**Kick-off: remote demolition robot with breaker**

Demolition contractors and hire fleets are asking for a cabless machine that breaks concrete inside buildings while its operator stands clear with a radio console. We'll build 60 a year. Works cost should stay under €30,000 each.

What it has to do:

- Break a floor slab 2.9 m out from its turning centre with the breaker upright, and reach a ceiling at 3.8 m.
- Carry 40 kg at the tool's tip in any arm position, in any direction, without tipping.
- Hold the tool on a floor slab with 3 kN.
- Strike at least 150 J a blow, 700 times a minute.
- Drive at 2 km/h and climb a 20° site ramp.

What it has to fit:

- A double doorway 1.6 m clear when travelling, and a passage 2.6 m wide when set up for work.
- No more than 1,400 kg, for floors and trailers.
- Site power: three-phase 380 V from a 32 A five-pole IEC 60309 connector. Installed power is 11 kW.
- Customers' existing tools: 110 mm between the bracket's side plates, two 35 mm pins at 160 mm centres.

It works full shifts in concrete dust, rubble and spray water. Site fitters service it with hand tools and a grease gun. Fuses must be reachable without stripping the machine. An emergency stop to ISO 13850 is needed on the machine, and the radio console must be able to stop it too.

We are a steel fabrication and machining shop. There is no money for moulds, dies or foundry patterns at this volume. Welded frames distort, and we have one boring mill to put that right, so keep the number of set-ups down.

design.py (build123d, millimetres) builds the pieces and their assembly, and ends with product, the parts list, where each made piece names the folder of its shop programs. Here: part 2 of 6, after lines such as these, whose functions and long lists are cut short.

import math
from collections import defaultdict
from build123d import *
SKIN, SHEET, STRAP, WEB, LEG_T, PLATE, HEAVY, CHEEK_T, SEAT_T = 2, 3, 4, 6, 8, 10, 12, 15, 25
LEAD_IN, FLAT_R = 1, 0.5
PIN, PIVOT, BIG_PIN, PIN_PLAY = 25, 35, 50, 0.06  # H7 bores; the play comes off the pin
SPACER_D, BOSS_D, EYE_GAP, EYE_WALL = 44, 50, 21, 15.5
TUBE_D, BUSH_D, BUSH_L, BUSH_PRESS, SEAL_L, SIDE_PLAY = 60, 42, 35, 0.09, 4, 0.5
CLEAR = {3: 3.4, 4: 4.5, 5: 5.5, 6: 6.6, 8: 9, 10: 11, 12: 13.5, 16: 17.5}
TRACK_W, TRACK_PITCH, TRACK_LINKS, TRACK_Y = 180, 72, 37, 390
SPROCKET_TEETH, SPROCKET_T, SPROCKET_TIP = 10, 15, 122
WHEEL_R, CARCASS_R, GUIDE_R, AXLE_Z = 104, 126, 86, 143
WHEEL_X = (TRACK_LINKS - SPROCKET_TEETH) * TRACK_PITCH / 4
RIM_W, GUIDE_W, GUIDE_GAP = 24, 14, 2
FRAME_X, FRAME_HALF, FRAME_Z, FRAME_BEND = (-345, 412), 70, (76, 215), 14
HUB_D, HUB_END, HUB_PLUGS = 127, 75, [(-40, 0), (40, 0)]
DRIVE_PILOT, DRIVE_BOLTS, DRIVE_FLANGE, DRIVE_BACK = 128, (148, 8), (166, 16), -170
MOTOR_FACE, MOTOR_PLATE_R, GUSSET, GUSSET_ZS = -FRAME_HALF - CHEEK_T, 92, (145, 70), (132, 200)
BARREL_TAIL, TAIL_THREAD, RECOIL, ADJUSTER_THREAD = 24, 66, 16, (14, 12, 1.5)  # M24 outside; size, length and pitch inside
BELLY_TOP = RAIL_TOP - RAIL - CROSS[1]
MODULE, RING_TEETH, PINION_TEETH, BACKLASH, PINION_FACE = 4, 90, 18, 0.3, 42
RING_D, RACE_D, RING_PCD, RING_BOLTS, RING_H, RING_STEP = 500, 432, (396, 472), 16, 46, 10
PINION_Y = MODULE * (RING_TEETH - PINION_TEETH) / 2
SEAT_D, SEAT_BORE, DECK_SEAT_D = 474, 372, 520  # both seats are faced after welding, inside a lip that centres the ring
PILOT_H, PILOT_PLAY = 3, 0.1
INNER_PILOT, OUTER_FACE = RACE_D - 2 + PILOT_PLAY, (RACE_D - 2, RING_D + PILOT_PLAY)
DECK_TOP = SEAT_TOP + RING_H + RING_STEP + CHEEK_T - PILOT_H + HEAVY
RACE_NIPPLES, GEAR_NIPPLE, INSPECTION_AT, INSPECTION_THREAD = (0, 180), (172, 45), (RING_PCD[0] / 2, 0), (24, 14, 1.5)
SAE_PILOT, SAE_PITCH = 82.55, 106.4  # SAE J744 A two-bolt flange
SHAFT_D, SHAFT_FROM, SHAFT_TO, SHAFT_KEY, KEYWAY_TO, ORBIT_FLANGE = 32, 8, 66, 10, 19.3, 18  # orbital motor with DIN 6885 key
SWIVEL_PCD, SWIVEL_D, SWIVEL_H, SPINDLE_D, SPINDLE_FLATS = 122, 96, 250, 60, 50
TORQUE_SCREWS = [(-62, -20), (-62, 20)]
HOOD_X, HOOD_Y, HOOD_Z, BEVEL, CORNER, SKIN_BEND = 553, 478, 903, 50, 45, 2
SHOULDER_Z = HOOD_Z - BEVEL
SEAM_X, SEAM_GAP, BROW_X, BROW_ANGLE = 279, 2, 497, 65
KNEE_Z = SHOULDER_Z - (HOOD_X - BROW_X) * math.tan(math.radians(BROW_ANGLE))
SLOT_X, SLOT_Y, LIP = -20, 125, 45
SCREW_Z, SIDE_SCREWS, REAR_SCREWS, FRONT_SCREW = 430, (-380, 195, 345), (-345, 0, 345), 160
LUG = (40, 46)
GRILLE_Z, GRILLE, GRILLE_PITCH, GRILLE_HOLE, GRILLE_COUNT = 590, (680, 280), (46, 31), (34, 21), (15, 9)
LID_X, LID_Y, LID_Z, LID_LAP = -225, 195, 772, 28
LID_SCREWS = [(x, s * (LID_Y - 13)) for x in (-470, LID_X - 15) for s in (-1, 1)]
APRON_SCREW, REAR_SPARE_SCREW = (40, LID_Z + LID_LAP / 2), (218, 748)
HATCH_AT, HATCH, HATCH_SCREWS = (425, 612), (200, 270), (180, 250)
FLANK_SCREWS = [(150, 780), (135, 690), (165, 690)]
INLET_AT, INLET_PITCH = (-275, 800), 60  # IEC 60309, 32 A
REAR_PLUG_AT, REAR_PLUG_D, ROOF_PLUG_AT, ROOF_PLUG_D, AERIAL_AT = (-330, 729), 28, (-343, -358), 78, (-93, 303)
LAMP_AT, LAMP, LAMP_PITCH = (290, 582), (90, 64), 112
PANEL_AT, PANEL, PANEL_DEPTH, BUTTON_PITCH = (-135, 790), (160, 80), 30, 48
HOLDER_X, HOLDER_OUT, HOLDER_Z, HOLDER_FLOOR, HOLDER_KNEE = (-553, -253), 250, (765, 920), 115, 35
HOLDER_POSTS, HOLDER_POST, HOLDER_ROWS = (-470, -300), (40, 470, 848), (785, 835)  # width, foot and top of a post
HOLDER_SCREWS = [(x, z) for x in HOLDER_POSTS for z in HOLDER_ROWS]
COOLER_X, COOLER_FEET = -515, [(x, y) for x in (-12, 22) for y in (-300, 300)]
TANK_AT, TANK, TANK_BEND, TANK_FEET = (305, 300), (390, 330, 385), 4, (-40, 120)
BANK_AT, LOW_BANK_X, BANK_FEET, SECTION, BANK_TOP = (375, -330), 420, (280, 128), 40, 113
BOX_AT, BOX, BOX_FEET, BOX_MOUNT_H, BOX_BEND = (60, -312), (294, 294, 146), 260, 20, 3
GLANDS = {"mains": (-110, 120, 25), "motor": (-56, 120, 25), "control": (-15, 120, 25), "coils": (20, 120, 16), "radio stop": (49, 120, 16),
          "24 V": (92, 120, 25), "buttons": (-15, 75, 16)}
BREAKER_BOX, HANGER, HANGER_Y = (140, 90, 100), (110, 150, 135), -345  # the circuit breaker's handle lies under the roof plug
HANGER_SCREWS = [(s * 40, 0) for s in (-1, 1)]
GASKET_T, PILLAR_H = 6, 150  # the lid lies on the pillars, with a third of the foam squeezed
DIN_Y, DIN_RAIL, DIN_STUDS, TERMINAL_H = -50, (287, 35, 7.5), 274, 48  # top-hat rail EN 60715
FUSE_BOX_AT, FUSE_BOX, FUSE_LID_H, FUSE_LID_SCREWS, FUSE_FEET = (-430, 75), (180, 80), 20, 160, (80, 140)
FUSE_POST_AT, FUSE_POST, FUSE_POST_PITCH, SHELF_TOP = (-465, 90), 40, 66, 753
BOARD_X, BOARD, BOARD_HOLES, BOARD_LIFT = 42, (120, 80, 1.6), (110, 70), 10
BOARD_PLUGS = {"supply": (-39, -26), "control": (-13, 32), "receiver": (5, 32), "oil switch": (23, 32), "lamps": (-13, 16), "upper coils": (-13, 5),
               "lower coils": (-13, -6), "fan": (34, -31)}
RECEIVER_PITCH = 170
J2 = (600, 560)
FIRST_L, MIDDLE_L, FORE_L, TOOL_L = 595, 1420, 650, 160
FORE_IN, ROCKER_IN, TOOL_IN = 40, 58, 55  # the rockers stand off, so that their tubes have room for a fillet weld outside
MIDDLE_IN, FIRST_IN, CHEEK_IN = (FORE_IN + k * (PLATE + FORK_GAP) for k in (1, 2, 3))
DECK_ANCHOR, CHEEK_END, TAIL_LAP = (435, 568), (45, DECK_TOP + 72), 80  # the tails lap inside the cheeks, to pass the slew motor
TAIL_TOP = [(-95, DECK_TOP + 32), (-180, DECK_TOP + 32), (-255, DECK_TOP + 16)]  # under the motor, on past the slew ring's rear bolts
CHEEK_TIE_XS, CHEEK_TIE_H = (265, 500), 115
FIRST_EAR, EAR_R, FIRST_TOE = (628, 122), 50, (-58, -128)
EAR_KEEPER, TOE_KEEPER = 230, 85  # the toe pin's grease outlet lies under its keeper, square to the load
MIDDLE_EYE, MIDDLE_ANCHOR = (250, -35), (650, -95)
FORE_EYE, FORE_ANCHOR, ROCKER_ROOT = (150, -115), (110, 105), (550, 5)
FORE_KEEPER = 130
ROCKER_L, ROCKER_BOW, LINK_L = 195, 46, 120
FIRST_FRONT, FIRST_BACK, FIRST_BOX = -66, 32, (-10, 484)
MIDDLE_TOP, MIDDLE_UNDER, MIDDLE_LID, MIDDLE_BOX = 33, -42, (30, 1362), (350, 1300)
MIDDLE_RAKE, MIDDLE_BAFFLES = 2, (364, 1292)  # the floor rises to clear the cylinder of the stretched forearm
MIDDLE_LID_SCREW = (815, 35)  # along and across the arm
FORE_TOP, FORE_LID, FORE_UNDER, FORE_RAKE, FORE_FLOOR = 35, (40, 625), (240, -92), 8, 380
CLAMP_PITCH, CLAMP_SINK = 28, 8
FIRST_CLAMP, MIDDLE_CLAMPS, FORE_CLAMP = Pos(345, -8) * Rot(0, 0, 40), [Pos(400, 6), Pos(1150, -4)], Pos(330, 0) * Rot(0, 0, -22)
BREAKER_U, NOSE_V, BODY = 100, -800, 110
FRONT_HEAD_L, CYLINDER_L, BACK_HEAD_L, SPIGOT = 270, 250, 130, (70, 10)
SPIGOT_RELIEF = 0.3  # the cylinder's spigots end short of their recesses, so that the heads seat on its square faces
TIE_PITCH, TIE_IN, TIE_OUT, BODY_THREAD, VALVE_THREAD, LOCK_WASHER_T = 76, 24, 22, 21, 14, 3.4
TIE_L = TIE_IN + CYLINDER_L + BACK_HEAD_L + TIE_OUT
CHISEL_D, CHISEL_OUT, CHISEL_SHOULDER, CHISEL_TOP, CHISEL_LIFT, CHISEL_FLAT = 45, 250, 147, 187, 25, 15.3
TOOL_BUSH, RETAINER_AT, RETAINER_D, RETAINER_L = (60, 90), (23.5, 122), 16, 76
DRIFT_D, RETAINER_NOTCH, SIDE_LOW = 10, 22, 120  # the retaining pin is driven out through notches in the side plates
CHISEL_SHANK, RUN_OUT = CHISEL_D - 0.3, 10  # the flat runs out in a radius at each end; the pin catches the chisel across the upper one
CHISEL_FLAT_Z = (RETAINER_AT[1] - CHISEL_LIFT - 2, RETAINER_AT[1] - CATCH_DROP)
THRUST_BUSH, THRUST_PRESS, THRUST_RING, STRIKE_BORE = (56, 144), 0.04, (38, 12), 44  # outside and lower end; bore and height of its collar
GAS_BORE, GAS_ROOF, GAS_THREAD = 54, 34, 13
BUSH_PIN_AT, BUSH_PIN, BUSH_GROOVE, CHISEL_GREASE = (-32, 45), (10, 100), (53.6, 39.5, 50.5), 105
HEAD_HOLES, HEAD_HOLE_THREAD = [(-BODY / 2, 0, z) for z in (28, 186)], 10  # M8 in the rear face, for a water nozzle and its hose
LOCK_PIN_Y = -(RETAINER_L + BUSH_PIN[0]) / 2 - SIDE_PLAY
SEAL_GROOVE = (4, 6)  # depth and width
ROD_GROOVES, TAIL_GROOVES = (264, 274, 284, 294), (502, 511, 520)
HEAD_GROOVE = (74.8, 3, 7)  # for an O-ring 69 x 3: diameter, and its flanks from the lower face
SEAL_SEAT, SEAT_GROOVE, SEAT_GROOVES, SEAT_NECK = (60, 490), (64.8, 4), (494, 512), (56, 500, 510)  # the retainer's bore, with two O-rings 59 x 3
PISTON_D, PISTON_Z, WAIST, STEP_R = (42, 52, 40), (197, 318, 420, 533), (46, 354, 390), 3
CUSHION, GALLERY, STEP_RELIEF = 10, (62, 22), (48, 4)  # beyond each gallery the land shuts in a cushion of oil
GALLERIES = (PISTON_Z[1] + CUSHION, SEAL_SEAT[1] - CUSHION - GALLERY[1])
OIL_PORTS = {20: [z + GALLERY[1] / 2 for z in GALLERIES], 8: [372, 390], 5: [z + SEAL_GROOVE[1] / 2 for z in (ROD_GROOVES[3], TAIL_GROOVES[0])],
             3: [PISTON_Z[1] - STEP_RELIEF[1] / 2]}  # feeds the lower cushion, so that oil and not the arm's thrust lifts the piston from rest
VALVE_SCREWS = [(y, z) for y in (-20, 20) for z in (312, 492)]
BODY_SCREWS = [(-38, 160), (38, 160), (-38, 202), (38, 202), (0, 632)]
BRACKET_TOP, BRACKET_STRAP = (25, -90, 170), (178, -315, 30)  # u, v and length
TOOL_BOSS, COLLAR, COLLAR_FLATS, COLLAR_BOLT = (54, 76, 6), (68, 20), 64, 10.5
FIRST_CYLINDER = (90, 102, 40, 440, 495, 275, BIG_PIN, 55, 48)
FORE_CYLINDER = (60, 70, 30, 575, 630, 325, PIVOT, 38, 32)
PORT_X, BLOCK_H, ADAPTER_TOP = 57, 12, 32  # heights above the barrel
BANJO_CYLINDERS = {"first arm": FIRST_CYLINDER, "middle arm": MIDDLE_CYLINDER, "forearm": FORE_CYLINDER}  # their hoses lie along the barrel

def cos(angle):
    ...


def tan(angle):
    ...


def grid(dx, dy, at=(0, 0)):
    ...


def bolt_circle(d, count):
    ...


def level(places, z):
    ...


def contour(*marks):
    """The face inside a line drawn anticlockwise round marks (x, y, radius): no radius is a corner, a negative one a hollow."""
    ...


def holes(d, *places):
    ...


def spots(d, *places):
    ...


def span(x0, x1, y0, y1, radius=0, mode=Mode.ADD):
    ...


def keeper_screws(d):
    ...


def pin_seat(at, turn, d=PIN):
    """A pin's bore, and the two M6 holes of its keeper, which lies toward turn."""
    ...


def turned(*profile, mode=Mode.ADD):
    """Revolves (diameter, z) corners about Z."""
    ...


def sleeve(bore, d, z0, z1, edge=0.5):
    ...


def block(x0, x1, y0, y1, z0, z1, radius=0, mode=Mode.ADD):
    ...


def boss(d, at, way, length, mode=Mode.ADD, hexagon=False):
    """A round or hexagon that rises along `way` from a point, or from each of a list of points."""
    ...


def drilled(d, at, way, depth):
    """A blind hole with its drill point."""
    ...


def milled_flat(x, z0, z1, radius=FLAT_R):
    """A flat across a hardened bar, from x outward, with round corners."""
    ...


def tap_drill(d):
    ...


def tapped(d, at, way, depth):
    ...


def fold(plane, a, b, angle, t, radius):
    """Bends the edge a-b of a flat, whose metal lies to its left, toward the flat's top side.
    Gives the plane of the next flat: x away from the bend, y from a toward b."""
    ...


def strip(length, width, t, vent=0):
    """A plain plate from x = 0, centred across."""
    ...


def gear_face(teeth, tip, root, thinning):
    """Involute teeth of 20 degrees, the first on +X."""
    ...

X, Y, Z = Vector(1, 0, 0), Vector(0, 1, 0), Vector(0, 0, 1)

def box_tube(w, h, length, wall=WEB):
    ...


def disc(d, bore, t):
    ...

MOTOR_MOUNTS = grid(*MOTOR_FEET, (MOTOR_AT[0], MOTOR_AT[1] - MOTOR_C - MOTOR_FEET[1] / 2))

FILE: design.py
TANK_SCREWS = [(TANK_AT[0] + s * (TANK[0] / 2 + 18), TANK_AT[1] + y) for s in (-1, 1) for y in TANK_FEET]
FUSE_POST_SCREWS = [(FUSE_POST_AT[0], FUSE_POST_AT[1] + s * FUSE_POST_PITCH / 2) for s in (-1, 1)]
SLEW_SCREWS = [(s * SAE_PITCH / 2, PINION_Y) for s in (-1, 1)]
# Where the deck's taps run out through its seat, by the hole's size
TAP_RUN_OUTS = {CLEAR[d]: [at for at in places if math.hypot(*at) < DECK_SEAT_D / 2]
                for d, places in ((12, MOTOR_MOUNTS), (8, (*TORQUE_SCREWS, *grid(BOX_FEET, BOX_FEET, BOX_AT), GEAR_NIPPLE)))}


def sae_flange(margin=0):
    return contour((-SAE_PITCH / 2, 0, 14 + margin), (0, 0, 48 + margin), (SAE_PITCH / 2, 0, 14 + margin), (0, 0, 48 + margin))


def make_deck():
    x, y = HOOD_X + SKIN, HOOD_Y + SKIN
    with BuildPart() as deck:
        with BuildSketch() as plan:
            Rectangle(2 * x, 2 * y)
            chamfer(plan.vertices().group_by(Axis.X)[0], CORNER + 1)
            # Openings and tapped holes
            holes(SPINDLE_D + 10, (0, 0))
            with Locations((0, PINION_Y)):
                add(sae_flange(2), mode=Mode.SUBTRACT)
            holes(CLEAR[12], *bolt_circle(RING_PCD[1], RING_BOLTS))
            holes(70, (TANK_AT[0] + DRAIN_AT[0], TANK_AT[1] + DRAIN_AT[1]))
            holes(INSPECTION_THREAD[0], INSPECTION_AT)  # a key reaches each of the inner ring's screws as the deck turns
            holes(8, GEAR_NIPPLE)  # M8 x 1
            holes(12, *MOTOR_MOUNTS)
            holes(10, *TANK_SCREWS)
            holes(8, *TORQUE_SCREWS, *FUSE_POST_SCREWS, *grid(*BANK_FEET, BANK_AT), *[(COOLER_X + a, b) for a, b in COOLER_FEET])
            holes(6, *grid(BOX_FEET, BOX_FEET, BOX_AT))
        extrude(amount=HEAVY)
    return deck.part


def make_deck_seat():  # welded under the deck; the outer ring and the slew motor are centred in it
    with BuildPart() as seat:
        with BuildSketch():
            Circle(DECK_SEAT_D / 2)
            holes(SPINDLE_D + 30, (0, 0))
            holes(SAE_PILOT + 0.05, (0, PINION_Y))
            holes(CLEAR[12], *bolt_circle(RING_PCD[1], RING_BOLTS))
            holes(12, *SLEW_SCREWS)
            for d, places in TAP_RUN_OUTS.items():
                holes(d, *places)
            holes(INSPECTION_THREAD[0] + 3, INSPECTION_AT)
        extrude(amount=CHEEK_T)
        with BuildSketch():
            Circle(OUTER_FACE[1] / 2)
            holes(OUTER_FACE[0], (0, 0))
        extrude(amount=PILOT_H, mode=Mode.SUBTRACT)
    return seat.part


def make_deck_cheek():
    with BuildPart() as cheek:
        with BuildSketch():
            add(contour((CHEEK_END[0], DECK_TOP), (HOOD_X - 5, DECK_TOP), (*J2, 55), (*DECK_ANCHOR, 55), CHEEK_END))
            pin_seat(J2, 215, PIVOT)
            pin_seat(DECK_ANCHOR, -90, BIG_PIN)
        extrude(amount=CHEEK_T)
    return cheek.part


def make_cheek_tail():  # leads the arm's moment to the rear of the slew ring
    front = CHEEK_END[0] + TAIL_LAP
    with BuildPart() as tail:
        with BuildSketch():
            Polygon((TAIL_TOP[-1][0], DECK_TOP), (front, DECK_TOP), (front, CHEEK_END[1]), CHEEK_END, *TAIL_TOP, align=None)
        extrude(amount=CHEEK_T)
    return tail.part


def make_cheek_tie():  # boxes the two cheeks; water drains under its corners
    with BuildPart() as tie:
        with BuildSketch() as outline:
            span(0, CHEEK_TIE_H, -CHEEK_IN, CHEEK_IN)
            chamfer(outline.vertices().group_by(Axis.X)[0], 15)
        extrude(amount=PLATE)
    return tie.part


def make_hood_lug():
    with BuildPart() as lug:
        with BuildSketch() as outline:
            span(-LUG[0] / 2, LUG[0] / 2, DECK_TOP - SCREW_Z, DECK_TOP - SCREW_Z + LUG[1])
            fillet(outline.vertices().group_by(Axis.Y)[-1], 12)
            holes(10, (0, 0))
        extrude(amount=PLATE)
    return lug.part


def make_slew_pinion():
    length, pitch_r = SHAFT_TO - SHAFT_FROM + 1, MODULE * PINION_TEETH / 2
    teeth = gear_face(PINION_TEETH, pitch_r + MODULE, pitch_r - 1.25 * MODULE, BACKLASH)
    with BuildPart() as pinion:
        extrude(teeth, PINION_FACE, Z)
        turned((0, PINION_FACE), (56, PINION_FACE), (56, length - 1), (54, length), (0, length))
        turned((0, 0), (SHAFT_D + 1, 0), (SHAFT_D, 0.5), (SHAFT_D, length - 0.5), (SHAFT_D + 1, length), (0, length), mode=Mode.SUBTRACT)
        block(0, KEYWAY_TO, -SHAFT_KEY / 2, SHAFT_KEY / 2, 0, length, mode=Mode.SUBTRACT)
    return pinion.part


def make_shaft_washer():
    return disc(48, CLEAR[8], WEB)


def make_torque_arm():  # turns the swivel's spindle with the deck
    with BuildPart() as arm:
        with BuildSketch():
            span(-78, 24, -42, 42, 8)
            span(-34, 40, -SPINDLE_FLATS / 2 - SIDE_PLAY, SPINDLE_FLATS / 2 + SIDE_PLAY, 4, Mode.SUBTRACT)
            holes(CLEAR[8], *TORQUE_SCREWS)
        extrude(amount=PLATE)
    return arm.part


# ---------------------------------------------------------------- Arm
def clamp_screws(*clamps):
    return [at * Pos(s * CLAMP_PITCH / 2, 0) for at in clamps for s in (-1, 1)]


def make_first_arm_side():
    with BuildPart() as side:
        with BuildSketch():
            add(contour((*FIRST_TOE, 38), (170, -274, -200), (500, -14, 60), (FIRST_L, 0, 48), (*FIRST_EAR, EAR_R), (440, 230, -150), (0, 0, 52)))
            holes(TUBE_D + 0.4, (0, 0))
            pin_seat(FIRST_TOE, TOE_KEEPER, PIVOT)
            holes(BIG_PIN + 1, FIRST_EAR)  # the pin bears in the boss on one face and in the doubler on the other
            holes(PIVOT + 1, (FIRST_L, 0))  # the pin bears in the doubler
            holes(8, *clamp_screws(FIRST_CLAMP))
        extrude(amount=PLATE)
    return side.part


def make_first_arm_web():
    return strip(FIRST_BOX[1] - FIRST_BOX[0], 2 * FIRST_IN, WEB)


def make_first_arm_baffle():
    return strip(FIRST_BACK - FIRST_FRONT - WEB, 2 * FIRST_IN, WEB, vent=10)


def make_middle_arm_side():
    with BuildPart() as side:
        with BuildSketch():
            add(contour((0, 0, 42), (120, -165, -100), (222, -72, 32), (330, -190, -100), (*MIDDLE_ANCHOR, 40), (900, -474, -400), (MIDDLE_L, 0, 42)))
            holes(TUBE_D + 0.4, (0, 0))
            holes(PIVOT + 1, (MIDDLE_L, 0), MIDDLE_EYE)
            holes(PIVOT, MIDDLE_ANCHOR)
            holes(10, *[Pos(*MIDDLE_ANCHOR) * Rot(0, 0, 160) * Pos(*p) for p in keeper_screws(PIVOT)])  # room for the keeper screws' tips
            holes(8, *clamp_screws(*MIDDLE_CLAMPS))
        extrude(amount=PLATE)
    return side.part


def make_middle_arm_top():
    with BuildPart() as top:
        add(strip(MIDDLE_LID[1] - MIDDLE_LID[0], 2 * MIDDLE_IN, WEB))
        boss(6, (MIDDLE_LID_SCREW[0] - MIDDLE_LID[0], -MIDDLE_LID_SCREW[1], 0), Z, WEB, Mode.SUBTRACT)
    return top.part


def make_middle_arm_floor():
    return strip(MIDDLE_BOX[1] - MIDDLE_BOX[0], 2 * MIDDLE_IN, WEB)


def middle_floor(u):
    """The height of the floor's upper face at u."""
    return MIDDLE_UNDER + (u - MIDDLE_BOX[0]) * tan(MIDDLE_RAKE) + WEB / cos(MIDDLE_RAKE)


def make_middle_arm_baffle():
    return strip(MIDDLE_TOP - middle_floor(MIDDLE_BAFFLES[0]), 2 * MIDDLE_IN, WEB, vent=10)


def make_elbow_baffle():
    return strip(MIDDLE_TOP - middle_floor(MIDDLE_BAFFLES[1]), 2 * MIDDLE_IN, WEB, vent=10)


def make_belly_doubler():
    with BuildPart() as doubler:
        with BuildSketch():
            add(contour((370, -58, 18), (*MIDDLE_ANCHOR, 36), (790, -52, 18)))
            pin_seat(MIDDLE_ANCHOR, 160, PIVOT)
            with Locations((520, -70)):
                SlotOverall(130, 22, rotation=-5, mode=Mode.SUBTRACT)  # slot weld, drawn without its bead
        extrude(amount=WEB)
    return doubler.part


def round_doubler(radius, d):
    with BuildPart() as doubler:
        with BuildSketch():
            Circle(radius)
            pin_seat((0, 0), 0, d)
        extrude(amount=HEAVY)
    return doubler.part


def make_eye_doubler():
    return round_doubler(38, PIVOT)


def make_ear_doubler():
    return round_doubler(EAR_R - WEB, BIG_PIN)


def make_forearm_side():
    with BuildPart() as side:
        with BuildSketch():
            add(contour((0, 0, 42), (-15, -178, -130), (*FORE_EYE, 36), (290, -212, -120), (FORE_L, 0, 45), (270, 146, -100), (*FORE_ANCHOR, 36)))
            holes(TUBE_D + 0.4, (0, 0), (FORE_L, 0))
            holes(SPACER_D + 0.4, ROCKER_ROOT)
            pin_seat(FORE_EYE, FORE_KEEPER, PIVOT)
            pin_seat(FORE_ANCHOR, -85)
            holes(8, *clamp_screws(FORE_CLAMP))
        extrude(amount=PLATE)
    return side.part


def make_forearm_top():
    return strip(FORE_LID[1] - FORE_LID[0], 2 * FORE_IN, WEB)


def make_forearm_floor():
    return strip(FORE_FLOOR, 2 * FORE_IN, WEB)


def make_rocker():
    with BuildPart() as rocker:
        with BuildSketch():
            with BuildLine() as spine:
                SagittaArc((0, 0), (ROCKER_L, 0), ROCKER_BOW)
            SlotArc(spine.edge(), 56)
            pin_seat((0, 0), 42)
            pin_seat((ROCKER_L, 0), 138)
            holes(8, *[spine.edge() @ along for along in (1 / 3, 2 / 3)])
        extrude(amount=HEAVY)
    return rocker.part


def make_link_side():
    with BuildPart() as side:
        with BuildSketch():
            add(contour((0, 0, 42), (LINK_L, 0, 32)))
            holes(TUBE_D + 0.4, (0, 0))
            holes(SPACER_D + 0.4, (LINK_L, 0))
        extrude(amount=PLATE)
    return side.part


def make_link_web():
    return strip(58, 2 * FORE_IN, WEB)


# ---------------------------------------------------------------- Breaker
def make_breaker_side():
    low = NOSE_V + SIDE_LOW
    with BuildPart() as side:
        with BuildSketch():
            add(contour((0, 0, 46), (-52, -105, -60), (18, -440, 10), (18, -490, -16), (46, low + 12, 12), (160, low + 12, 12), (TOOL_L, 0, 46),
                        (TOOL_L / 2, 110, -80)))
            holes(TOOL_BOSS[0] + 0.4, (0, 0), (TOOL_L, 0))
            holes(CLEAR[16], *[(BREAKER_U + x, NOSE_V + z) for x, z in BODY_SCREWS])
            with Locations((BREAKER_U + RETAINER_AT[0], low)):
                SlotCenterToCenter(2 * (RETAINER_AT[1] - SIDE_LOW), RETAINER_NOTCH, rotation=90, mode=Mode.SUBTRACT)
        extrude(amount=PLATE)
    return side.part


def make_bracket_top():
    return strip(BRACKET_TOP[2], 2 * TOOL_IN, PLATE, vent=60)  # the way to the nitrogen valve


def make_bracket_strap():
    return strip(BRACKET_STRAP[2], 2 * TOOL_IN, PLATE)


def make_tool_boss():
    spigot, d, t = TOOL_BOSS
    with BuildPart() as piece:
        turned((PIVOT + 2, -PLATE), (spigot - 1, -PLATE), (spigot, 0.5 - PLATE), (spigot, 0), (d, 0), (d, t - 1), (d - 2, t), (PIVOT + 2, t),
               (PIVOT, t - 1), (PIVOT, 1 - PLATE))
    return piece.part


def make_front_head():
    top, half, recess = FRONT_HEAD_L, BODY / 2, FRONT_HEAD_L - SPIGOT[1]
    with BuildPart() as head:
        block(-half, half, -half, half, 0, top, 4)
        turned((0, 0), (TOOL_BUSH[0] + 2, 0), (TOOL_BUSH[0], 1), TOOL_BUSH, (CHISEL_D + 1, TOOL_BUSH[1]), (CHISEL_D + 1, THRUST_BUSH[1]), THRUST_BUSH,
               (THRUST_BUSH[0], recess - 1), (THRUST_BUSH[0] + 2, recess), (SPIGOT[0], recess), (SPIGOT[0], top - 0.5), (SPIGOT[0] + 1, top), (0, top),
               mode=Mode.SUBTRACT)
        drilled(RETAINER_D + 0.25, (RETAINER_AT[0], -half, RETAINER_AT[1]), Y, half + RETAINER_L / 2)
        boss(DRIFT_D, (RETAINER_AT[0], 0, RETAINER_AT[1]), Y, half, Mode.SUBTRACT)
        boss(BUSH_PIN[0], (-half, LOCK_PIN_Y, RETAINER_AT[1]), X, BODY, Mode.SUBTRACT)
        boss(BUSH_PIN[0], (BUSH_PIN_AT[0], -half, BUSH_PIN_AT[1]), Y, BODY, Mode.SUBTRACT)
        boss(7, (-half, 0, CHISEL_GREASE), X, half, Mode.SUBTRACT)
        boss(8, (-half, 0, CHISEL_GREASE), X, 10, Mode.SUBTRACT)  # M8 x 1 for the nipple
        tapped(8, HEAD_HOLES, X, HEAD_HOLE_THREAD)
        tapped(16, level(grid(TIE_PITCH, TIE_PITCH), top), -Z, TIE_IN + 4)
        for s in (-1, 1):
            tapped(16, [(x, s * half, z) for x, z in BODY_SCREWS[:4]], -s * Y, BODY_THREAD)
    return head.part


def grooves(d, starts, width):
    boss(d, [(0, 0, z) for z in starts], Z, width, Mode.SUBTRACT)


def make_breaker_cylinder():
    low, top, half, spigot = FRONT_HEAD_L, FRONT_HEAD_L + CYLINDER_L, BODY / 2, SPIGOT[0] - PIN_PLAY
    z0, z1, (rod, land, _), (seat, floor) = low - SPIGOT[1] + SPIGOT_RELIEF, top + SPIGOT[1] - SPIGOT_RELIEF, PISTON_D, SEAL_SEAT
    with BuildPart() as cylinder:
        block(-half, half, -half, half, low, top, 4)
        turned((0, z0), (spigot - 1, z0), (spigot, z0 + 0.5), (spigot, z1 - 1.5), (spigot - 2, z1), (0, z1))
        turned((0, z0), (rod + 1, z0), (rod, z0 + 0.5), (rod, PISTON_Z[1]), (land, PISTON_Z[1]), (land, floor - 0.5), (land + 1, floor), SEAL_SEAT,
               (seat, z1 - 1), (seat + 2, z1), (0, z1), mode=Mode.SUBTRACT)
        grooves(rod + 2 * SEAL_GROOVE[0], ROD_GROOVES, SEAL_GROOVE[1])
        grooves(STEP_RELIEF[0], [PISTON_Z[1] - STEP_RELIEF[1]], STEP_RELIEF[1])  # the piston comes to rest clear of its guide's edge
        grooves(GALLERY[0], GALLERIES, GALLERY[1])
        grooves(SEAT_GROOVE[0], SEAT_GROOVES, SEAT_GROOVE[1])
        boss(CLEAR[16], level(grid(TIE_PITCH, TIE_PITCH), low), Z, CYLINDER_L, Mode.SUBTRACT)
        for d, heights in OIL_PORTS.items():
            boss(d, [(-half, 0, z) for z in heights], X, half, Mode.SUBTRACT)
        tapped(8, [(-half, y, z) for y, z in VALVE_SCREWS], X, VALVE_THREAD)
    return cylinder.part


def make_seal_retainer():  # guides the piston's tail, and parts oil from nitrogen
    bore, d, low, top = PISTON_D[2], SEAL_SEAT[0] - PIN_PLAY, SEAL_SEAT[1], FRONT_HEAD_L + CYLINDER_L + SPIGOT[1] - 0.1
    mouth = STEP_R + 0.25  # clears the radius at the piston's upper step
    with BuildPart() as retainer:
        turned((bore + 2 * mouth, low), (d - 2, low), (d, low + 2), (d, top - 0.5), (d - 1, top), (bore + 1, top), (bore, top - 0.5), (bore, low + mouth))
        grooves(bore + 2 * SEAL_GROOVE[0], TAIL_GROOVES, SEAL_GROOVE[1])
        necked(d, *SEAT_NECK)
        boss(4, (0, 0, OIL_PORTS[5][1]), X, d, Mode.SUBTRACT)
    return retainer.part


def make_back_head():
    low, half = FRONT_HEAD_L + CYLINDER_L, BODY / 2
    top, recess = low + BACK_HEAD_L, low + SPIGOT[1]
    with BuildPart() as head:
        block(-half, half, -half, half, low, top, 4)
        turned((0, low), (SPIGOT[0] + 1, low), (SPIGOT[0], low + 0.5), (SPIGOT[0], recess), (GAS_BORE, recess), (GAS_BORE, top - GAS_ROOF), (0, top - GAS_ROOF),
               mode=Mode.SUBTRACT)
        boss(HEAD_GROOVE[0], (0, 0, low + HEAD_GROOVE[1]), Z, HEAD_GROOVE[2] - HEAD_GROOVE[1], Mode.SUBTRACT)
        boss(tap_drill(10), (0, 0, top), -Z, GAS_ROOF, Mode.SUBTRACT)
        boss(10, (0, 0, top), -Z, GAS_THREAD, Mode.SUBTRACT)  # for the nitrogen valve
        boss(CLEAR[16], level(grid(TIE_PITCH, TIE_PITCH), low), Z, BACK_HEAD_L, Mode.SUBTRACT)
        for s in (-1, 1):
            tapped(16, [(x, s * half, z) for x, z in BODY_SCREWS[4:]], -s * Y, BODY_THREAD)
    return head.part


def necked(d, root, low, high):
    """A wide groove in the diameter d, with flanks of 45 degrees."""
    depth = (d - root) / 2
    turned((d, low), (d, high), (root, high - depth), (root, low + depth), mode=Mode.SUBTRACT)


def make_piston():  # case-hardened over a tough core
    (a, b, c), (z0, z1, z2, z3) = [d - PIN_PLAY for d in PISTON_D], PISTON_Z
    with BuildPart() as piston:
        turned((0, z0), (a - 3, z0), (a, z0 + 3), (a, z1), (b - 1, z1), (b, z1 + 0.5), (b, z2 - 0.5), (b - 1, z2), (c, z2), (c, z3 - 3), (c - 3, z3), (0, z3))
        fillet([edge for edge in piston.edges().filter_by(GeomType.CIRCLE).filter_by_position(Axis.Z, z1, z2) if edge.radius < a / 2 + 1], STEP_R)
        necked(b, *WAIST)
    return piston.part


def make_chisel():
    d = CHISEL_SHANK
    with BuildPart() as chisel:
        turned((0, -CHISEL_OUT), (6, -CHISEL_OUT), (d, 65 - CHISEL_OUT), (d, CHISEL_SHOULDER), (36, CHISEL_SHOULDER + (d - 36) / 2),
               (36, CHISEL_TOP - 2), (32, CHISEL_TOP), (0, CHISEL_TOP))
        milled_flat(CHISEL_FLAT, CHISEL_FLAT_Z[0] - RUN_OUT, CHISEL_FLAT_Z[1] + RUN_OUT, RUN_OUT)
    return chisel.part


def make_tool_bush():  # slides in its bore, to be changed on site
    d = TOOL_BUSH[0] - PIN_PLAY
    with BuildPart() as bush:
        sleeve(CHISEL_D, d, 0, TOOL_BUSH[1], LEAD_IN)
        necked(d, *BUSH_GROOVE)  # for the spring pin that holds it
    return bush.part


def make_thrust_bush():  # guides the chisel's head and takes its shoulder
    d, low, top, (neck, land) = THRUST_BUSH[0] + THRUST_PRESS, THRUST_BUSH[1], FRONT_HEAD_L - SPIGOT[1], THRUST_RING
    cone = lambda size: (size, CHISEL_SHOULDER + CHISEL_LIFT + (CHISEL_SHANK - size) / 2)
    collar = CHISEL_SHOULDER + CHISEL_LIFT + land
    with BuildPart() as bush:
        turned((CHISEL_D + 2, low), (d - 2, low), (d, low + 1), (d, top - 1), (d - 2, top), (STRIKE_BORE + 2, top), (STRIKE_BORE, top - 1),
               (STRIKE_BORE, collar + (STRIKE_BORE - neck) / 2), (neck, collar), cone(neck), cone(CHISEL_D), (CHISEL_D, low + 1))
    return bush.part


def plain_rod(d, length):
    with BuildPart() as rod:
        turned((0, 0), (d - 2 * LEAD_IN, 0), (d, LEAD_IN), (d, length - LEAD_IN), (d - 2 * LEAD_IN, length), (0, length))
    return rod.part


def make_tie_rod():  # quenched and tempered to class 10.9; its nut is tightened to 300 N m
    return plain_rod(16, TIE_L)


def make_retaining_pin():
    return plain_rod(RETAINER_D, RETAINER_L)


# ---------------------------------------------------------------- Hood
SETBACK = SKIN_BEND * tan(22.5)
SLOPE = BEVEL / cos(45)
ROOF = Plane.XY.offset(HOOD_Z)
REAR = Plane((-HOOD_X, 0, 0), -Y, -X)
CLINCH_HOLE, APRON_X = 6.4, -HOOD_X - 2 * SKIN


def flank(side):
    """The middle plane of the hood's left (1) or right (-1) wall, with x forward and y up."""
    return Plane.XZ.offset(-side * (HOOD_Y + SKIN / 2))

def make_hood_shell():
    x0, edge, slope = BEVEL - HOOD_X, HOOD_Y - BEVEL - SETBACK, SLOPE - 2 * SETBACK
    length, wall = SEAM_X - x0, SHOULDER_Z - DECK_TOP - SETBACK
    with BuildPart() as shell:
        with BuildSketch(ROOF):
            span(x0, SEAM_X, -edge, 0)
            span(SLOT_X, HOOD_X, -SLOT_Y, SLOT_Y, 4, Mode.SUBTRACT)
            span(-HOOD_X, LID_X - LID_LAP, LID_LAP - LID_Y, LID_Y - LID_LAP, 15, Mode.SUBTRACT)
        extrude(amount=SKIN)
        bevel = fold(ROOF, (x0, -edge), (SEAM_X, -edge), -45, SKIN, SKIN_BEND)
        with BuildSketch(bevel):
            Polygon((0, 0), (slope, CORNER - BEVEL), (slope, length), (0, length), align=None)
        extrude(amount=SKIN)
        with BuildSketch(fold(bevel, (slope, CORNER - BEVEL), (slope, length), -45, SKIN, SKIN_BEND)):
            span(0, wall, 0, length + BEVEL - CORNER)
        extrude(amount=SKIN)
        mirror(about=Plane.XZ)
        with BuildSketch(ROOF):
            spots(ROOF_PLUG_D, ROOF_PLUG_AT)
            spots(CLINCH_HOLE, *LID_SCREWS)
        extrude(amount=SKIN, mode=Mode.SUBTRACT)
        for side in (-1, 1):
            with BuildSketch(flank(side)):
                with Locations(*[(x, SCREW_Z) for x in SIDE_SCREWS[:2]]):
                    Circle(6)
                if side > 0:  # button window and the holder's screws
                    with Locations(PANEL_AT):
                        RectangleRounded(PANEL[0] - 4, PANEL[1] - 4, 4)
                    spots(CLEAR[6], *HOLDER_SCREWS)
                    spots(CLINCH_HOLE, *FLANK_SCREWS)
            extrude(amount=SKIN, both=True, mode=Mode.SUBTRACT)
    return shell.part


def make_rear_panel():
    half, top, relief, notch = HOOD_Y - CORNER - SETBACK, SHOULDER_Z - SETBACK, 3, LID_Y - LID_LAP
    with BuildSketch() as mesh:
        with GridLocations(*GRILLE_PITCH, *GRILLE_COUNT):
            Rectangle(*GRILLE_HOLE)
        RectangleRounded(*GRILLE, 120, mode=Mode.INTERSECT)
    openings = [f for f in mesh.faces() if f.area > GRILLE_HOLE[0] * GRILLE_HOLE[1] / 3]
    with BuildPart() as panel:
        with BuildSketch(REAR):
            span(0, half, DECK_TOP, top)
            span(half - relief, half, top - relief, top, mode=Mode.SUBTRACT)
            span(-notch, notch, LID_Z + LID_LAP, HOOD_Z, 15, Mode.SUBTRACT)
        extrude(amount=SKIN)
        corner = fold(REAR, (half, DECK_TOP), (half, top - relief), -45, SKIN, SKIN_BEND)
        lean = math.degrees(math.atan((BEVEL - CORNER / 2) / cos(45) / BEVEL))
        back = SKIN_BEND * tan(lean / 2)
        width, high = CORNER / cos(45) - SETBACK, SHOULDER_Z - DECK_TOP - back
        with BuildSketch(corner):
            Polygon((0, 0), (width, 0), (width, high), (relief, high), (0, top - relief - DECK_TOP), align=None)
        extrude(amount=SKIN)
        with BuildSketch(fold(corner, (width - 0.5, high), (relief, high), -lean, SKIN, SKIN_BEND)):  # the corner's triangular facet
            Polygon((0, 0), (BEVEL / cos(lean) - back - 0.5, CORNER * cos(45) - 0.5), (2 * relief, width - 0.5 - relief), (0, width - 0.5 - relief), align=None)
        extrude(amount=SKIN)
        with BuildSketch(fold(REAR, (half - relief, top), (notch, top), -45, SKIN, SKIN_BEND)):
            start = half - relief
            Polygon((0, 0), (relief, start - HOOD_Y + CORNER + 0.3), (SLOPE - SETBACK, start - HOOD_Y + BEVEL), (SLOPE - SETBACK, start - notch),
                    (0, start - notch), align=None)
        extrude(amount=SKIN)
        mirror(about=Plane.XZ)
        with BuildSketch(REAR):
            with Locations((0, GRILLE_Z)):
                add(openings)
            inlet = (-INLET_AT[0], INLET_AT[1])
            for d, places in ((12, [(y, SCREW_Z) for y in REAR_SCREWS]), (56, [inlet]), (CLINCH_HOLE, grid(INLET_PITCH, INLET_PITCH, inlet)),
                              (REAR_PLUG_D, [(-REAR_PLUG_AT[0], REAR_PLUG_AT[1])]), (CLINCH_HOLE, [(-y, z) for y, z in (APRON_SCREW, REAR_SPARE_SCREW)])):
                with Locations(*places):
                    Circle(d / 2)
        extrude(amount=SKIN, mode=Mode.SUBTRACT)
    return panel.part


def make_slot_lip():
    return strip(SEAM_X - SLOT_X, LIP, SKIN)


def make_service_lid():
    radius = SKIN_BEND + SKIN
    edge, slope, top = BEVEL - HOOD_X + SETBACK, SLOPE - 2 * SETBACK, ROOF.offset(SKIN)
    with BuildPart() as lid:
        with BuildSketch(top) as plan:
            span(edge, LID_X, -LID_Y, LID_Y)  # the weld below is ground round
            fillet(plan.vertices().group_by(Axis.X)[-1], 10)
            holes(CLEAR[5], *LID_SCREWS)
        extrude(amount=SKIN)
        bevel = fold(top, (edge, LID_Y), (edge, -LID_Y), -45, SKIN, radius)
        with BuildSketch(bevel):
            span(0, slope, 0, 2 * LID_Y)
        extrude(amount=SKIN)
        with BuildSketch(fold(bevel, (slope, 0), (slope, 2 * LID_Y), -45, SKIN, radius)) as apron:
            span(0, SHOULDER_Z - SETBACK - LID_Z, 0, 2 * LID_Y)
            fillet(apron.vertices().group_by(Axis.X)[-1], 10)
        extrude(amount=SKIN)
        boss(CLEAR[5], (-HOOD_X, *APRON_SCREW), -X, 3 * SKIN, Mode.SUBTRACT)
    return lid.part


def front_cover(side):
    """Roof, two brow facets and front of the cover on the left (1) or right (-1) of the arm."""
    turns = (45, BROW_ANGLE - 45, 90 - BROW_ANGLE)
    backs = [0, *[SKIN_BEND * tan(a / 2) for a in turns], 0]
    lengths = (BROW_X - BEVEL - SEAM_X - SEAM_GAP, SLOPE, (HOOD_X - BROW_X) / cos(BROW_ANGLE), KNEE_Z - DECK_TOP)
    full = HOOD_Y - SLOT_Y
    widths = (full - BEVEL, full - BEVEL, full, full, full)
    with BuildPart() as cover:
        plane = Plane((SEAM_X + SEAM_GAP, SLOT_Y, HOOD_Z), X, Z)
        for k, length in enumerate(lengths):
            flat = length - backs[k] - backs[k + 1]
            with BuildSketch(plane):
                Polygon((0, 0), (flat, 0), (flat, widths[k + 1] - 0.5), (0, widths[k] - 0.5), align=None)  # 0.5 root gap for the weld
            extrude(amount=SKIN)
            if k < 3:
                plane = fold(plane, (flat, 0), (flat, widths[k + 1] - 0.5), -turns[k], SKIN, SKIN_BEND)
        with BuildSketch(Plane.YZ.offset(HOOD_X)):
            with Locations((FRONT_SCREW, SCREW_Z)):
                Circle(6)
            with Locations(LAMP_AT):
                RectangleRounded(LAMP[0] + 1, LAMP[1] + 1, 6)
                with GridLocations(LAMP_PITCH, 0, 2, 1):
                    Circle(CLEAR[5] / 2)
        extrude(amount=SKIN, mode=Mode.SUBTRACT)
        if side < 0:
            mirror(about=Plane.XZ, mode=Mode.REPLACE)
    return cover.part


def make_left_front_cover():
    return front_cover(1)


def make_right_front_cover():
    return front_cover(-1)


def cover_side(side):
    x0, top, plane = SEAM_X + SEAM_GAP, SHOULDER_Z - SETBACK, Plane.XZ.offset(HOOD_Y)
    with BuildPart() as panel:
        with BuildSketch(plane):
            Polygon((x0, DECK_TOP), (HOOD_X, DECK_TOP), (HOOD_X, KNEE_Z), (BROW_X, top), (x0, top), align=None)
            holes(12, (SIDE_SCREWS[2], SCREW_Z))
            with Locations(HATCH_AT):  # on the right, the way to the valve bank's hand overrides
                RectangleRounded(HATCH[0] - 46, HATCH[1] - 46, 15, mode=Mode.SUBTRACT)
            holes(CLINCH_HOLE, *grid(*HATCH_SCREWS, HATCH_AT))
        extrude(amount=SKIN)
        with BuildSketch(fold(plane, (BROW_X, top), (x0, top), -45, SKIN, SKIN_BEND)):
            Polygon((0, 0), (SLOPE - SETBACK, BEVEL), (SLOPE - SETBACK, BROW_X - x0), (0, BROW_X - x0), align=None)
        extrude(amount=SKIN)
        if side > 0:
            mirror(about=Plane.XZ, mode=Mode.REPLACE)
    return panel.part


def make_left_cover_side():
    return cover_side(1)


def make_right_cover_side():
    return cover_side(-1)


def make_cover_rib():
    """Edges the arm slot inside each front cover."""
    x0 = SEAM_X + SEAM_GAP
    with BuildPart() as rib:
        with BuildSketch() as outline:
            Polygon((x0, HOOD_Z), (x0, HOOD_Z - LIP), (BROW_X - BEVEL - 18, HOOD_Z - LIP), (BROW_X - 37, SHOULDER_Z - 26), (HOOD_X - LIP, KNEE_Z - 10),
                    (HOOD_X - LIP, DECK_TOP),
                    (HOOD_X, DECK_TOP), (HOOD_X, KNEE_Z), (BROW_X, SHOULDER_Z), (BROW_X - BEVEL, HOOD_Z), align=None)
            fillet([v for v in outline.vertices() if v.X > x0 + 1 and v.Y > DECK_TOP + 1], 4)
        extrude(amount=SKIN)
    return rib.part


def make_side_hatch():
    with BuildPart() as hatch:
        with BuildSketch():
            RectangleRounded(*HATCH, 8)
            holes(CLEAR[5], *grid(*HATCH_SCREWS))
        extrude(amount=SKIN)
    return hatch.part


def tray(length, width, depth, t, radius):
    """Adds a floor on z = 0 with four walls folded up; the sizes are those inside."""
    for turn, (a, b) in enumerate([(length, width), (width, length)] * 2):
        plane, edge, half = Plane.XY.rotated((0, 0, 90 * turn)), a / 2 - radius, b / 2 - radius - t
        with BuildSketch(plane) as floor:
            span(0, edge, -half, half)
        extrude(floor.sketch, t)
        with BuildSketch(fold(plane, (edge, -half), (edge, half), 90, t, radius)) as wall:
            span(0, t, 0, 2 * half)
            span(t, depth - radius, half - b / 2 + 0.3, half + b / 2 - 0.3)
        extrude(wall.sketch, t)


def make_button_recess():
    with BuildPart() as recess:
        tray(*PANEL, PANEL_DEPTH, SKIN, SKIN_BEND)
        with BuildSketch():
            with GridLocations(BUTTON_PITCH, 0, 3, 1):
                Circle(22.5 / 2)  # IEC 60947-5-1
        extrude(amount=SKIN, mode=Mode.SUBTRACT)
    return recess.part


def make_switch_hanger():  # holds the circuit breaker under the roof
    length, width, high = HANGER
    edge = width / 2 - BOX_BEND
    with BuildPart() as hanger:
        with BuildSketch():
            span(-length / 2, length / 2, -edge, edge)
            holes(CLEAR[5], *[(x, y + ROOF_PLUG_AT[1] - HANGER_Y) for x, y in HANGER_SCREWS])
        extrude(amount=SHEET)
        for s in (-1, 1):
            with BuildSketch(fold(Plane.XY, (s * length / 2, s * edge), (-s * length / 2, s * edge), 90, SHEET, BOX_BEND)):
                span(0, high - BOX_BEND, 0, length)
            extrude(amount=SHEET)
    return hanger.part


HOLDER_RISE = (HOLDER_OUT - HOLDER_FLOOR) * tan(HOLDER_KNEE)


def make_holder_tray():
    """Back, floor, slope and rim of the radio console's holder."""
    length, high = HOLDER_X[1] - HOLDER_X[0] - 2 * SHEET, HOLDER_Z[1] - HOLDER_Z[0]
    outside = BOX_BEND + SHEET
    knee, rim = outside * tan(HOLDER_KNEE / 2), outside * tan(45 - HOLDER_KNEE / 2)
    slope = (HOLDER_OUT - HOLDER_FLOOR) / cos(HOLDER_KNEE) - knee - rim
    with BuildPart() as holder:
        with BuildSketch():
            span(0, length, outside, HOLDER_FLOOR - knee)
            holes(10, (20, 60), (length - 20, 60))  # drains
        extrude(amount=SHEET)
        with BuildSketch(fold(Plane.XY, (0, outside), (length, outside), 90, SHEET, BOX_BEND)):
            span(0, SHOULDER_Z - HOLDER_Z[0] - outside, 0, length)
            holes(CLEAR[6], *[(z - HOLDER_Z[0] - outside, x - HOLDER_X[0] - SHEET) for x, z in HOLDER_SCREWS])
        extrude(amount=SHEET)
        ramp = fold(Plane.XY, (length, HOLDER_FLOOR - knee), (0, HOLDER_FLOOR - knee), HOLDER_KNEE, SHEET, BOX_BEND)
        with BuildSketch(ramp):
            span(0, slope, 0, length)
        extrude(amount=SHEET)
        with BuildSketch(fold(ramp, (slope, 0), (slope, length), 90 - HOLDER_KNEE, SHEET, BOX_BEND)):
            span(0, high - HOLDER_RISE - rim, 0, length)
        extrude(amount=SHEET)
    return holder.part


def make_holder_end():
    high = HOLDER_Z[1] - HOLDER_Z[0]
    with BuildPart() as end:
        with BuildSketch():
            add(contour((0, 0), (HOLDER_FLOOR, 0), (HOLDER_OUT, HOLDER_RISE), (HOLDER_OUT - 3, high - 3, 3), (70, high - 10, 10), (8, high - 28, 8)))
            add(contour((72, 38, 12), (108, 38, 12), (128, 60, 12), (128, high - 36, 12), (84, high - 60, 12)), mode=Mode.SUBTRACT)
            add(contour((168, 72, 10), (218, 106, 10), (218, high - 28, 10), (168, high - 28, 10)), mode=Mode.SUBTRACT)
        extrude(amount=SHEET)
    return end.part


def make_holder_post():  # stiffens the hood's wall behind the holder
    width, low, top = HOLDER_POST
    with BuildPart() as post:
        with BuildSketch():
            span(-width / 2, width / 2, low, top, 4)
            holes(6, *[(0, z) for z in HOLDER_ROWS])
        extrude(amount=LEG_T)
    return post.part


# ---------------------------------------------------------------- Oil tank and electrical box
SUCTION_AT, DRAIN_AT, TANK_BOSS, BOSS_SPIGOT = (80, 55), (145, -100), 17, 46  # the drain goes down through the deck
SIGHT_AT, FILLING_AT = (-75, 320), (-150, 345)  # on the wall that faces the arm slot
FILTER_AT, FILLER_AT, THERMOSTAT_AT = (30, -85), (30, 25), (30, 95)
FILTER_SCREWS, FILTER_THREAD, PORTS_Z = [(FILTER_AT[0], FILTER_AT[1] + s * 45) for s in (-1, 1)], 8, TANK[2] + WEB + CHEEK_T


def tank_wall(ported):
    """Two walls of the tank; the second piece, turned half round, closes it."""
    x, y, high = TANK[0] / 2 - SHEET, TANK[1] / 2 - SHEET, TANK[2]
    plane = Plane((-x, 0, 0), -Y, -X)
    with BuildPart() as wall:
        with BuildSketch(plane):
            span(-y, y - TANK_BEND, 0, high)
        extrude(amount=SHEET)
        with BuildSketch(fold(plane, (y - TANK_BEND, 0), (y - TANK_BEND, high), -90, SHEET, TANK_BEND)):
            span(0, 2 * x - TANK_BEND + SHEET / 2, 0, high)
        extrude(amount=SHEET)
        if ported:
            boss(BOSS_SPIGOT + 0.4, (-x, *SUCTION_AT), -X, SHEET, Mode.SUBTRACT)
            boss(BOSS_SPIGOT + 0.4, [(along, -y, z) for along, z in (SIGHT_AT, FILLING_AT)], -Y, SHEET, Mode.SUBTRACT)
    return wall.part


def make_tank_rear_wall():
    return tank_wall(True)


def make_tank_front_wall():
    return tank_wall(False)


def make_tank_floor():
    with BuildPart() as floor:
        with BuildSketch():
            RectangleRounded(*TANK[:2], 3)
            holes(BOSS_SPIGOT + 0.4, DRAIN_AT)
        extrude(amount=WEB)
    return floor.part


def make_tank_lid():
    with BuildPart() as lid:
        with BuildSketch():
            RectangleRounded(*TANK[:2], 3)
            holes(30, FILLER_AT, THERMOSTAT_AT)
            holes(70, FILTER_AT)
        extrude(amount=WEB)
    return lid.part


def make_port_plate():
    """Welded on the lid under the front cover; the filter's screws end blind in it."""
    with BuildPart() as plate:
        with BuildSketch():
            span(FILTER_AT[0] - 48, FILTER_AT[0] + 48, FILTER_AT[1] - 60, THERMOSTAT_AT[1] + 30, 15)
            holes(24, FILLER_AT)  # M24 x 1.5
            holes(16, THERMOSTAT_AT)  # M16 x 1.5
            holes(66, FILTER_AT)
        extrude(amount=CHEEK_T)
        tapped(6, level(FILTER_SCREWS, CHEEK_T), -Z, FILTER_THREAD)
    return plate.part


def make_tank_foot():
    with BuildPart() as foot:
        with BuildSketch():
            RectangleRounded(TANK[0] + 70, 40, 6)
            holes(CLEAR[10], *[(x - TANK_AT[0], 0) for x, _ in TANK_SCREWS[::2]])
        extrude(amount=CHEEK_T)
    return foot.part


def make_tank_boss():
    with BuildPart() as piece:
        turned((33, -SHEET), (BOSS_SPIGOT - 1, -SHEET), (BOSS_SPIGOT, 0.5 - SHEET), (BOSS_SPIGOT, 0), (56, 0), (56, TANK_BOSS - 1), (54, TANK_BOSS),
               (33, TANK_BOSS))  # port M33 x 2, ISO 9974
    return piece.part


RAIL_STUDS, RECEIVER_STUDS = [(s * DIN_STUDS / 2, DIN_Y) for s in (-1, 1)], [(s * RECEIVER_PITCH / 2, 0) for s in (-1, 1)]


def make_electrical_box():
    with BuildPart() as box:
        tray(*BOX, SHEET, BOX_BEND)  # the corners are welded tight; their beads are left out
        with BuildSketch():
            for d, places in ((CLEAR[6], grid(BOX_FEET, BOX_FEET)), (5, RAIL_STUDS)):
                with Locations(*places):
                    Circle(d / 2)
        extrude(amount=SHEET, mode=Mode.SUBTRACT)
        for x, z, d in GLANDS.values():
            boss(d + 0.4, (x, BOX[1] / 2, z), Y, SHEET, Mode.SUBTRACT)
    return box.part


def make_box_lid():
    edge, half = BOX[0] / 2 + SHEET, BOX[1] / 2 + 2 * SHEET
    with BuildPart() as lid:
        with BuildSketch():
            span(0, edge, -half, half)
            holes(5, RECEIVER_STUDS[1])
            holes(CLEAR[6], *grid(BOX_FEET, BOX_FEET)[2:])
        extrude(amount=SHEET)
        with BuildSketch(fold(Plane.XY, (edge, -half), (edge, half), -90, SHEET, BOX_BEND)):
            span(0, 20, 0, 2 * half)
        extrude(amount=SHEET)
        mirror(about=Plane.YZ)
    return lid.part


def make_lid_gasket():
    with BuildPart() as gasket:
        with BuildSketch():
            Rectangle(BOX[0] + 2 * SHEET, BOX[1] + 4 * SHEET)
            RectangleRounded(BOX[0] - 14, BOX[1] - 14, 6, mode=Mode.SUBTRACT)
        extrude(amount=GASKET_T)
    return gasket.part


def make_fuse_post():
    return box_tube(FUSE_POST, FUSE_POST, SHELF_TOP - DECK_TOP - 2 * LEG_T, STRAP)


def make_fuse_post_foot():
    with BuildPart() as foot:
        with BuildSketch():
            with Locations(FUSE_POST_AT):
                RectangleRounded(FUSE_POST + 16, FUSE_POST_PITCH + 28, 6)
            holes(CLEAR[8], *FUSE_POST_SCREWS)
        extrude(amount=LEG_T)
    return foot.part


def make_fuse_shelf():
    with BuildPart() as shelf:
        with BuildSketch():
            with Locations((FUSE_BOX_AT[0] - 4, FUSE_BOX_AT[1])):
                RectangleRounded(FUSE_FEET[0] + 36, FUSE_FEET[1] + 28, 10)
            holes(6, *grid(*FUSE_FEET, FUSE_BOX_AT))
            holes(16, *FUSE_POST_SCREWS)  # the driver's way to the foot's screws
        extrude(amount=LEG_T)
    return shelf.part


def make_relay_board():
    with BuildPart() as board:
        with BuildSketch():
            Rectangle(*BOARD[:2])
            holes(3.2, *grid(*BOARD_HOLES))
            holes(3, *[Pos(*BOARD_PLUGS["supply"]) * Pos(s * 6.2 - 2, -6) for s in (-1, 1)])  # for the supply header's pegs
        extrude(amount=BOARD[2])
    return board.part


# ---------------------------------------------------------------- Bought units
def track_place(run):
    """A place on the line between the wheels' centres, for a `run` along the track's pitch line from the top of the sprocket; y points outward."""
    straight, bend = 2 * WHEEL_X, SPROCKET_TEETH * TRACK_PITCH / 2
    lap, run = divmod(run, straight + bend)
    here = Pos(run - WHEEL_X, 0) if run < straight else Pos(WHEEL_X, 0) * Rot(0, 0, -180 * (run - straight) / bend)
    return Rot(0, 0, 180 * lap) * here


def make_rubber_track():
    links = [k * TRACK_PITCH for k in range(TRACK_LINKS)]
    with BuildPart() as track:
        with BuildSketch():
            SlotCenterToCenter(2 * WHEEL_X, 2 * CARCASS_R)
            SlotCenterToCenter(2 * WHEEL_X, 2 * WHEEL_R, mode=Mode.SUBTRACT)
        extrude(amount=TRACK_W / 2, both=True)
        for side in (-1, 1):
            with BuildSketch(Plane.XY.offset(side * 13)):  # staggered cleats
                with Locations(*[track_place(run + side * TRACK_PITCH / 4) for run in links]):
                    Polygon((-21, CARCASS_R - 4), (21, CARCASS_R - 4), (11, AXLE_Z), (-11, AXLE_Z), align=None)
                Rectangle(4 * WHEEL_X, 2 * AXLE_Z, mode=Mode.INTERSECT)
            extrude(amount=side * (TRACK_W / 2 - 13))
            with BuildSketch(Plane.XY.offset(side * (RIM_W / 2 + GUIDE_GAP))):  # guide lugs of the steel cores
                with Locations(*[track_place(run + TRACK_PITCH / 2) for run in links]):
                    Polygon((-7, GUIDE_R), (7, GUIDE_R), (14, WHEEL_R + 2), (-14, WHEEL_R + 2), align=None)
            extrude(amount=side * GUIDE_W)
        with BuildSketch():  # sprocket windows
            with Locations(*[track_place(run) * Pos(0, (WHEEL_R + CARCASS_R) / 2) for run in links]):
                Rectangle(36, 32)
        extrude(amount=10, both=True, mode=Mode.SUBTRACT)
    return track.part


DRIVE_PORTS = [(s * 17, 25, DRIVE_BACK - 14) for s in (-1, 1)]


def drive_spindle(play):
    return [(90 + 2 * play, -51), (90 + 2 * play, -20 - play), (100 + 2 * play, -20 - play), (100 + 2 * play, play), (0, play)]


def make_travel_drive_case():
    d, t = DRIVE_FLANGE
    with BuildPart() as case:
        turned((0, DRIVE_BACK), (110, DRIVE_BACK), (118, DRIVE_BACK + 4), (118, MOTOR_FACE), (DRIVE_PILOT, MOTOR_FACE + 3), (DRIVE_PILOT, -FRAME_HALF),
               (d, -FRAME_HALF), (d, t - FRAME_HALF), (130, t - FRAME_HALF), (130, -51), *drive_spindle(0))
        boss(10, level(bolt_circle(*DRIVE_BOLTS), -FRAME_HALF), Z, t, Mode.SUBTRACT)
        boss(22, DRIVE_PORTS, Z, 14, hexagon=True)
    return case.part


def make_travel_drive_hub():
    (d, t), face = DRIVE_FLANGE, -SPROCKET_T / 2
    with BuildPart() as hub:
        turned((0, -50), (130, -50), (130, face - t), (d, face - t), (d, face), (DRIVE_PILOT, face), (DRIVE_PILOT, 1 - face), (HUB_D, 3 - face),
               (HUB_D, HUB_END - 3), (HUB_D - 6, HUB_END), (HUB_D - 12, HUB_END), (HUB_D - 12, HUB_END - 3), (0, HUB_END - 3))
        turned((0, -51), *drive_spindle(0.1), mode=Mode.SUBTRACT)
        boss(10, level(bolt_circle(*DRIVE_BOLTS), face), -Z, t, Mode.SUBTRACT)
        boss(14, level(HUB_PLUGS, HUB_END - 3), Z, 2)  # oil plugs
        boss(5, level(HUB_PLUGS, HUB_END), -Z, 6, Mode.SUBTRACT, hexagon=True)
    return hub.part


def make_track_adjuster():  # nipple and bleed screw toward +X
    with BuildPart() as valve:
        add(fitting(*ADJUSTER_THREAD[:2], 22, 8, 20, 38))
        boss(9, [(0, 0, 15), (0, 0, 29)], X, 14, hexagon=True)
        boss(6.5, (0, 0, 15), X, 21)
    return valve.part


ORBIT_PORTS = [(s * 17, 94, -120) for s in (-1, 1)]


def make_orbital_motor():
    """Flange face on z = 0, shaft toward +Z, brake and relief valve block on +Y"""
    with BuildPart() as motor:
        with BuildSketch():
            add(sae_flange())
            holes(CLEAR[12], (-SAE_PITCH / 2, 0), (SAE_PITCH / 2, 0))
        extrude(amount=-ORBIT_FLANGE)
        turned((0, 6), (SAE_PILOT - 2, 6), (SAE_PILOT, 5), (SAE_PILOT, 0), (80, 0), (80, -70), (92, -76), (92, -209), (83, -215), (0, -215))
        block(-32, 32, 30, 80, -160, -80, 4)
        boss(22, ORBIT_PORTS, -Y, 14, hexagon=True)
        boss(13, level(bolt_circle(60, 6), -215), -Z, 6, hexagon=True)
        turned((0, 6), (38.1, 6), (38.1, -10), (50.1, -10), (50.1, -60.1), (0, -60.1), mode=Mode.SUBTRACT)
    return motor.part


def make_orbital_shaft():
    with BuildPart() as shaft:
        turned((0, -60), (50, -60), (50, -10.1), (38, -10.1), (38, SHAFT_FROM), (SHAFT_D - 0.02, SHAFT_FROM), (SHAFT_D - 0.02, SHAFT_TO - 1),
               (SHAFT_D - 2, SHAFT_TO), (0, SHAFT_TO))
        block(0, KEYWAY_TO - 0.3, 0.02 - SHAFT_KEY / 2, SHAFT_KEY / 2 - 0.02, 15, 60)
        boss(8, (0, 0, SHAFT_TO), -Z, 24, Mode.SUBTRACT)
    return shaft.part


def make_slew_inner_ring():
    pitch_r, race = MODULE * RING_TEETH / 2, (RING_H + RING_STEP) / 2
    gaps = gear_face(RING_TEETH, pitch_r + 1.25 * MODULE, pitch_r - 0.85 * MODULE, -BACKLASH).rotate(Axis.Z, 90)
    with BuildPart() as inner:
        turned((0, 0), (RACE_D - 2, 0), (RACE_D - 2, race - 10), (RACE_D + 18, race), (RACE_D - 2, race + 10), (RACE_D - 2, RING_H),
               (0, RING_H))
        extrude(gaps, RING_H, Z, mode=Mode.SUBTRACT)
        with Locations(*[(*at, RING_H) for at in bolt_circle(RING_PCD[0], RING_BOLTS)]):
            CounterBoreHole(CLEAR[12] / 2, 10, 13)
    return inner.part


RACE_WAYS = [X.rotate(Axis.Z, turn) for turn in RACE_NIPPLES]


def make_slew_outer_ring():
    race, top = (RING_H + RING_STEP) / 2, RING_H + RING_STEP
    with BuildPart() as outer:
        turned((RACE_D + 2, RING_STEP), (RING_D, RING_STEP), (RING_D, top), (RACE_D + 2, top), (RACE_D + 2, race + 8.2), (RACE_D + 18.4, race),
               (RACE_D + 2, race - 8.2))
        with Locations(*[(*at, top) for at in bolt_circle(RING_PCD[1], RING_BOLTS)]):
            Hole(6, 24)
        for way in RACE_WAYS:
            boss(8, way * RING_D / 2 + Z * race, -way, 8, Mode.SUBTRACT)
    return outer.part


SWIVEL_PORTS = [(62, s * 22, 150) for s in (-1, 1)]
SPINDLE_PORTS = [(18, s * 13, 335) for s in (-1, 1)]
SPINDLE_TOP, SWIVEL_SOCKET = 385, (60, 0, 118)


def make_swivel_housing():
    with BuildPart() as housing:
        turned((0, 0), (144, 0), (144, 12), (SWIVEL_D, 12), (SWIVEL_D, SWIVEL_H), (SPINDLE_D + 0.1, SWIVEL_H), (SPINDLE_D + 0.1, 60), (70.2, 60), (70.2, 40),
               (0, 40))
        boss(CLEAR[8], level(bolt_circle(SWIVEL_PCD, 4), 0), Z, 12, Mode.SUBTRACT)
        boss(24, SWIVEL_PORTS, -X, 28, hexagon=True)
        boss(18, SWIVEL_SOCKET, -X, 16)
    return housing.part


def make_swivel_spindle():
    deck = DECK_TOP - BELLY_TOP
    with BuildPart() as spindle:
        turned((0, 40.1), (70, 40.1), (70, 59.9), (SPINDLE_D, 59.9), (SPINDLE_D, 355), (44, 355), (44, SPINDLE_TOP), (0, SPINDLE_TOP))
        for s in (-1, 1):
            block(-40, 40, s * SPINDLE_FLATS / 2, s * 40, deck - 2, deck + 16, mode=Mode.SUBTRACT)
        block(18, 40, -40, 40, 318, 355, mode=Mode.SUBTRACT)  # port face
    return spindle.part


def cylinder_port(size, side):
    return (PORT_X, size[1] / 2 + (BLOCK_H if size in BANJO_CYLINDERS.values() else ADAPTER_TOP), side * 12)


# Cylinders on solid pins have a grease nipple on each eye: the barrel's faces this way, clear of the hoses, and the rod's faces Y
EYE_NIPPLES = {FIRST_CYLINDER: Y, FORE_CYLINDER: -X}
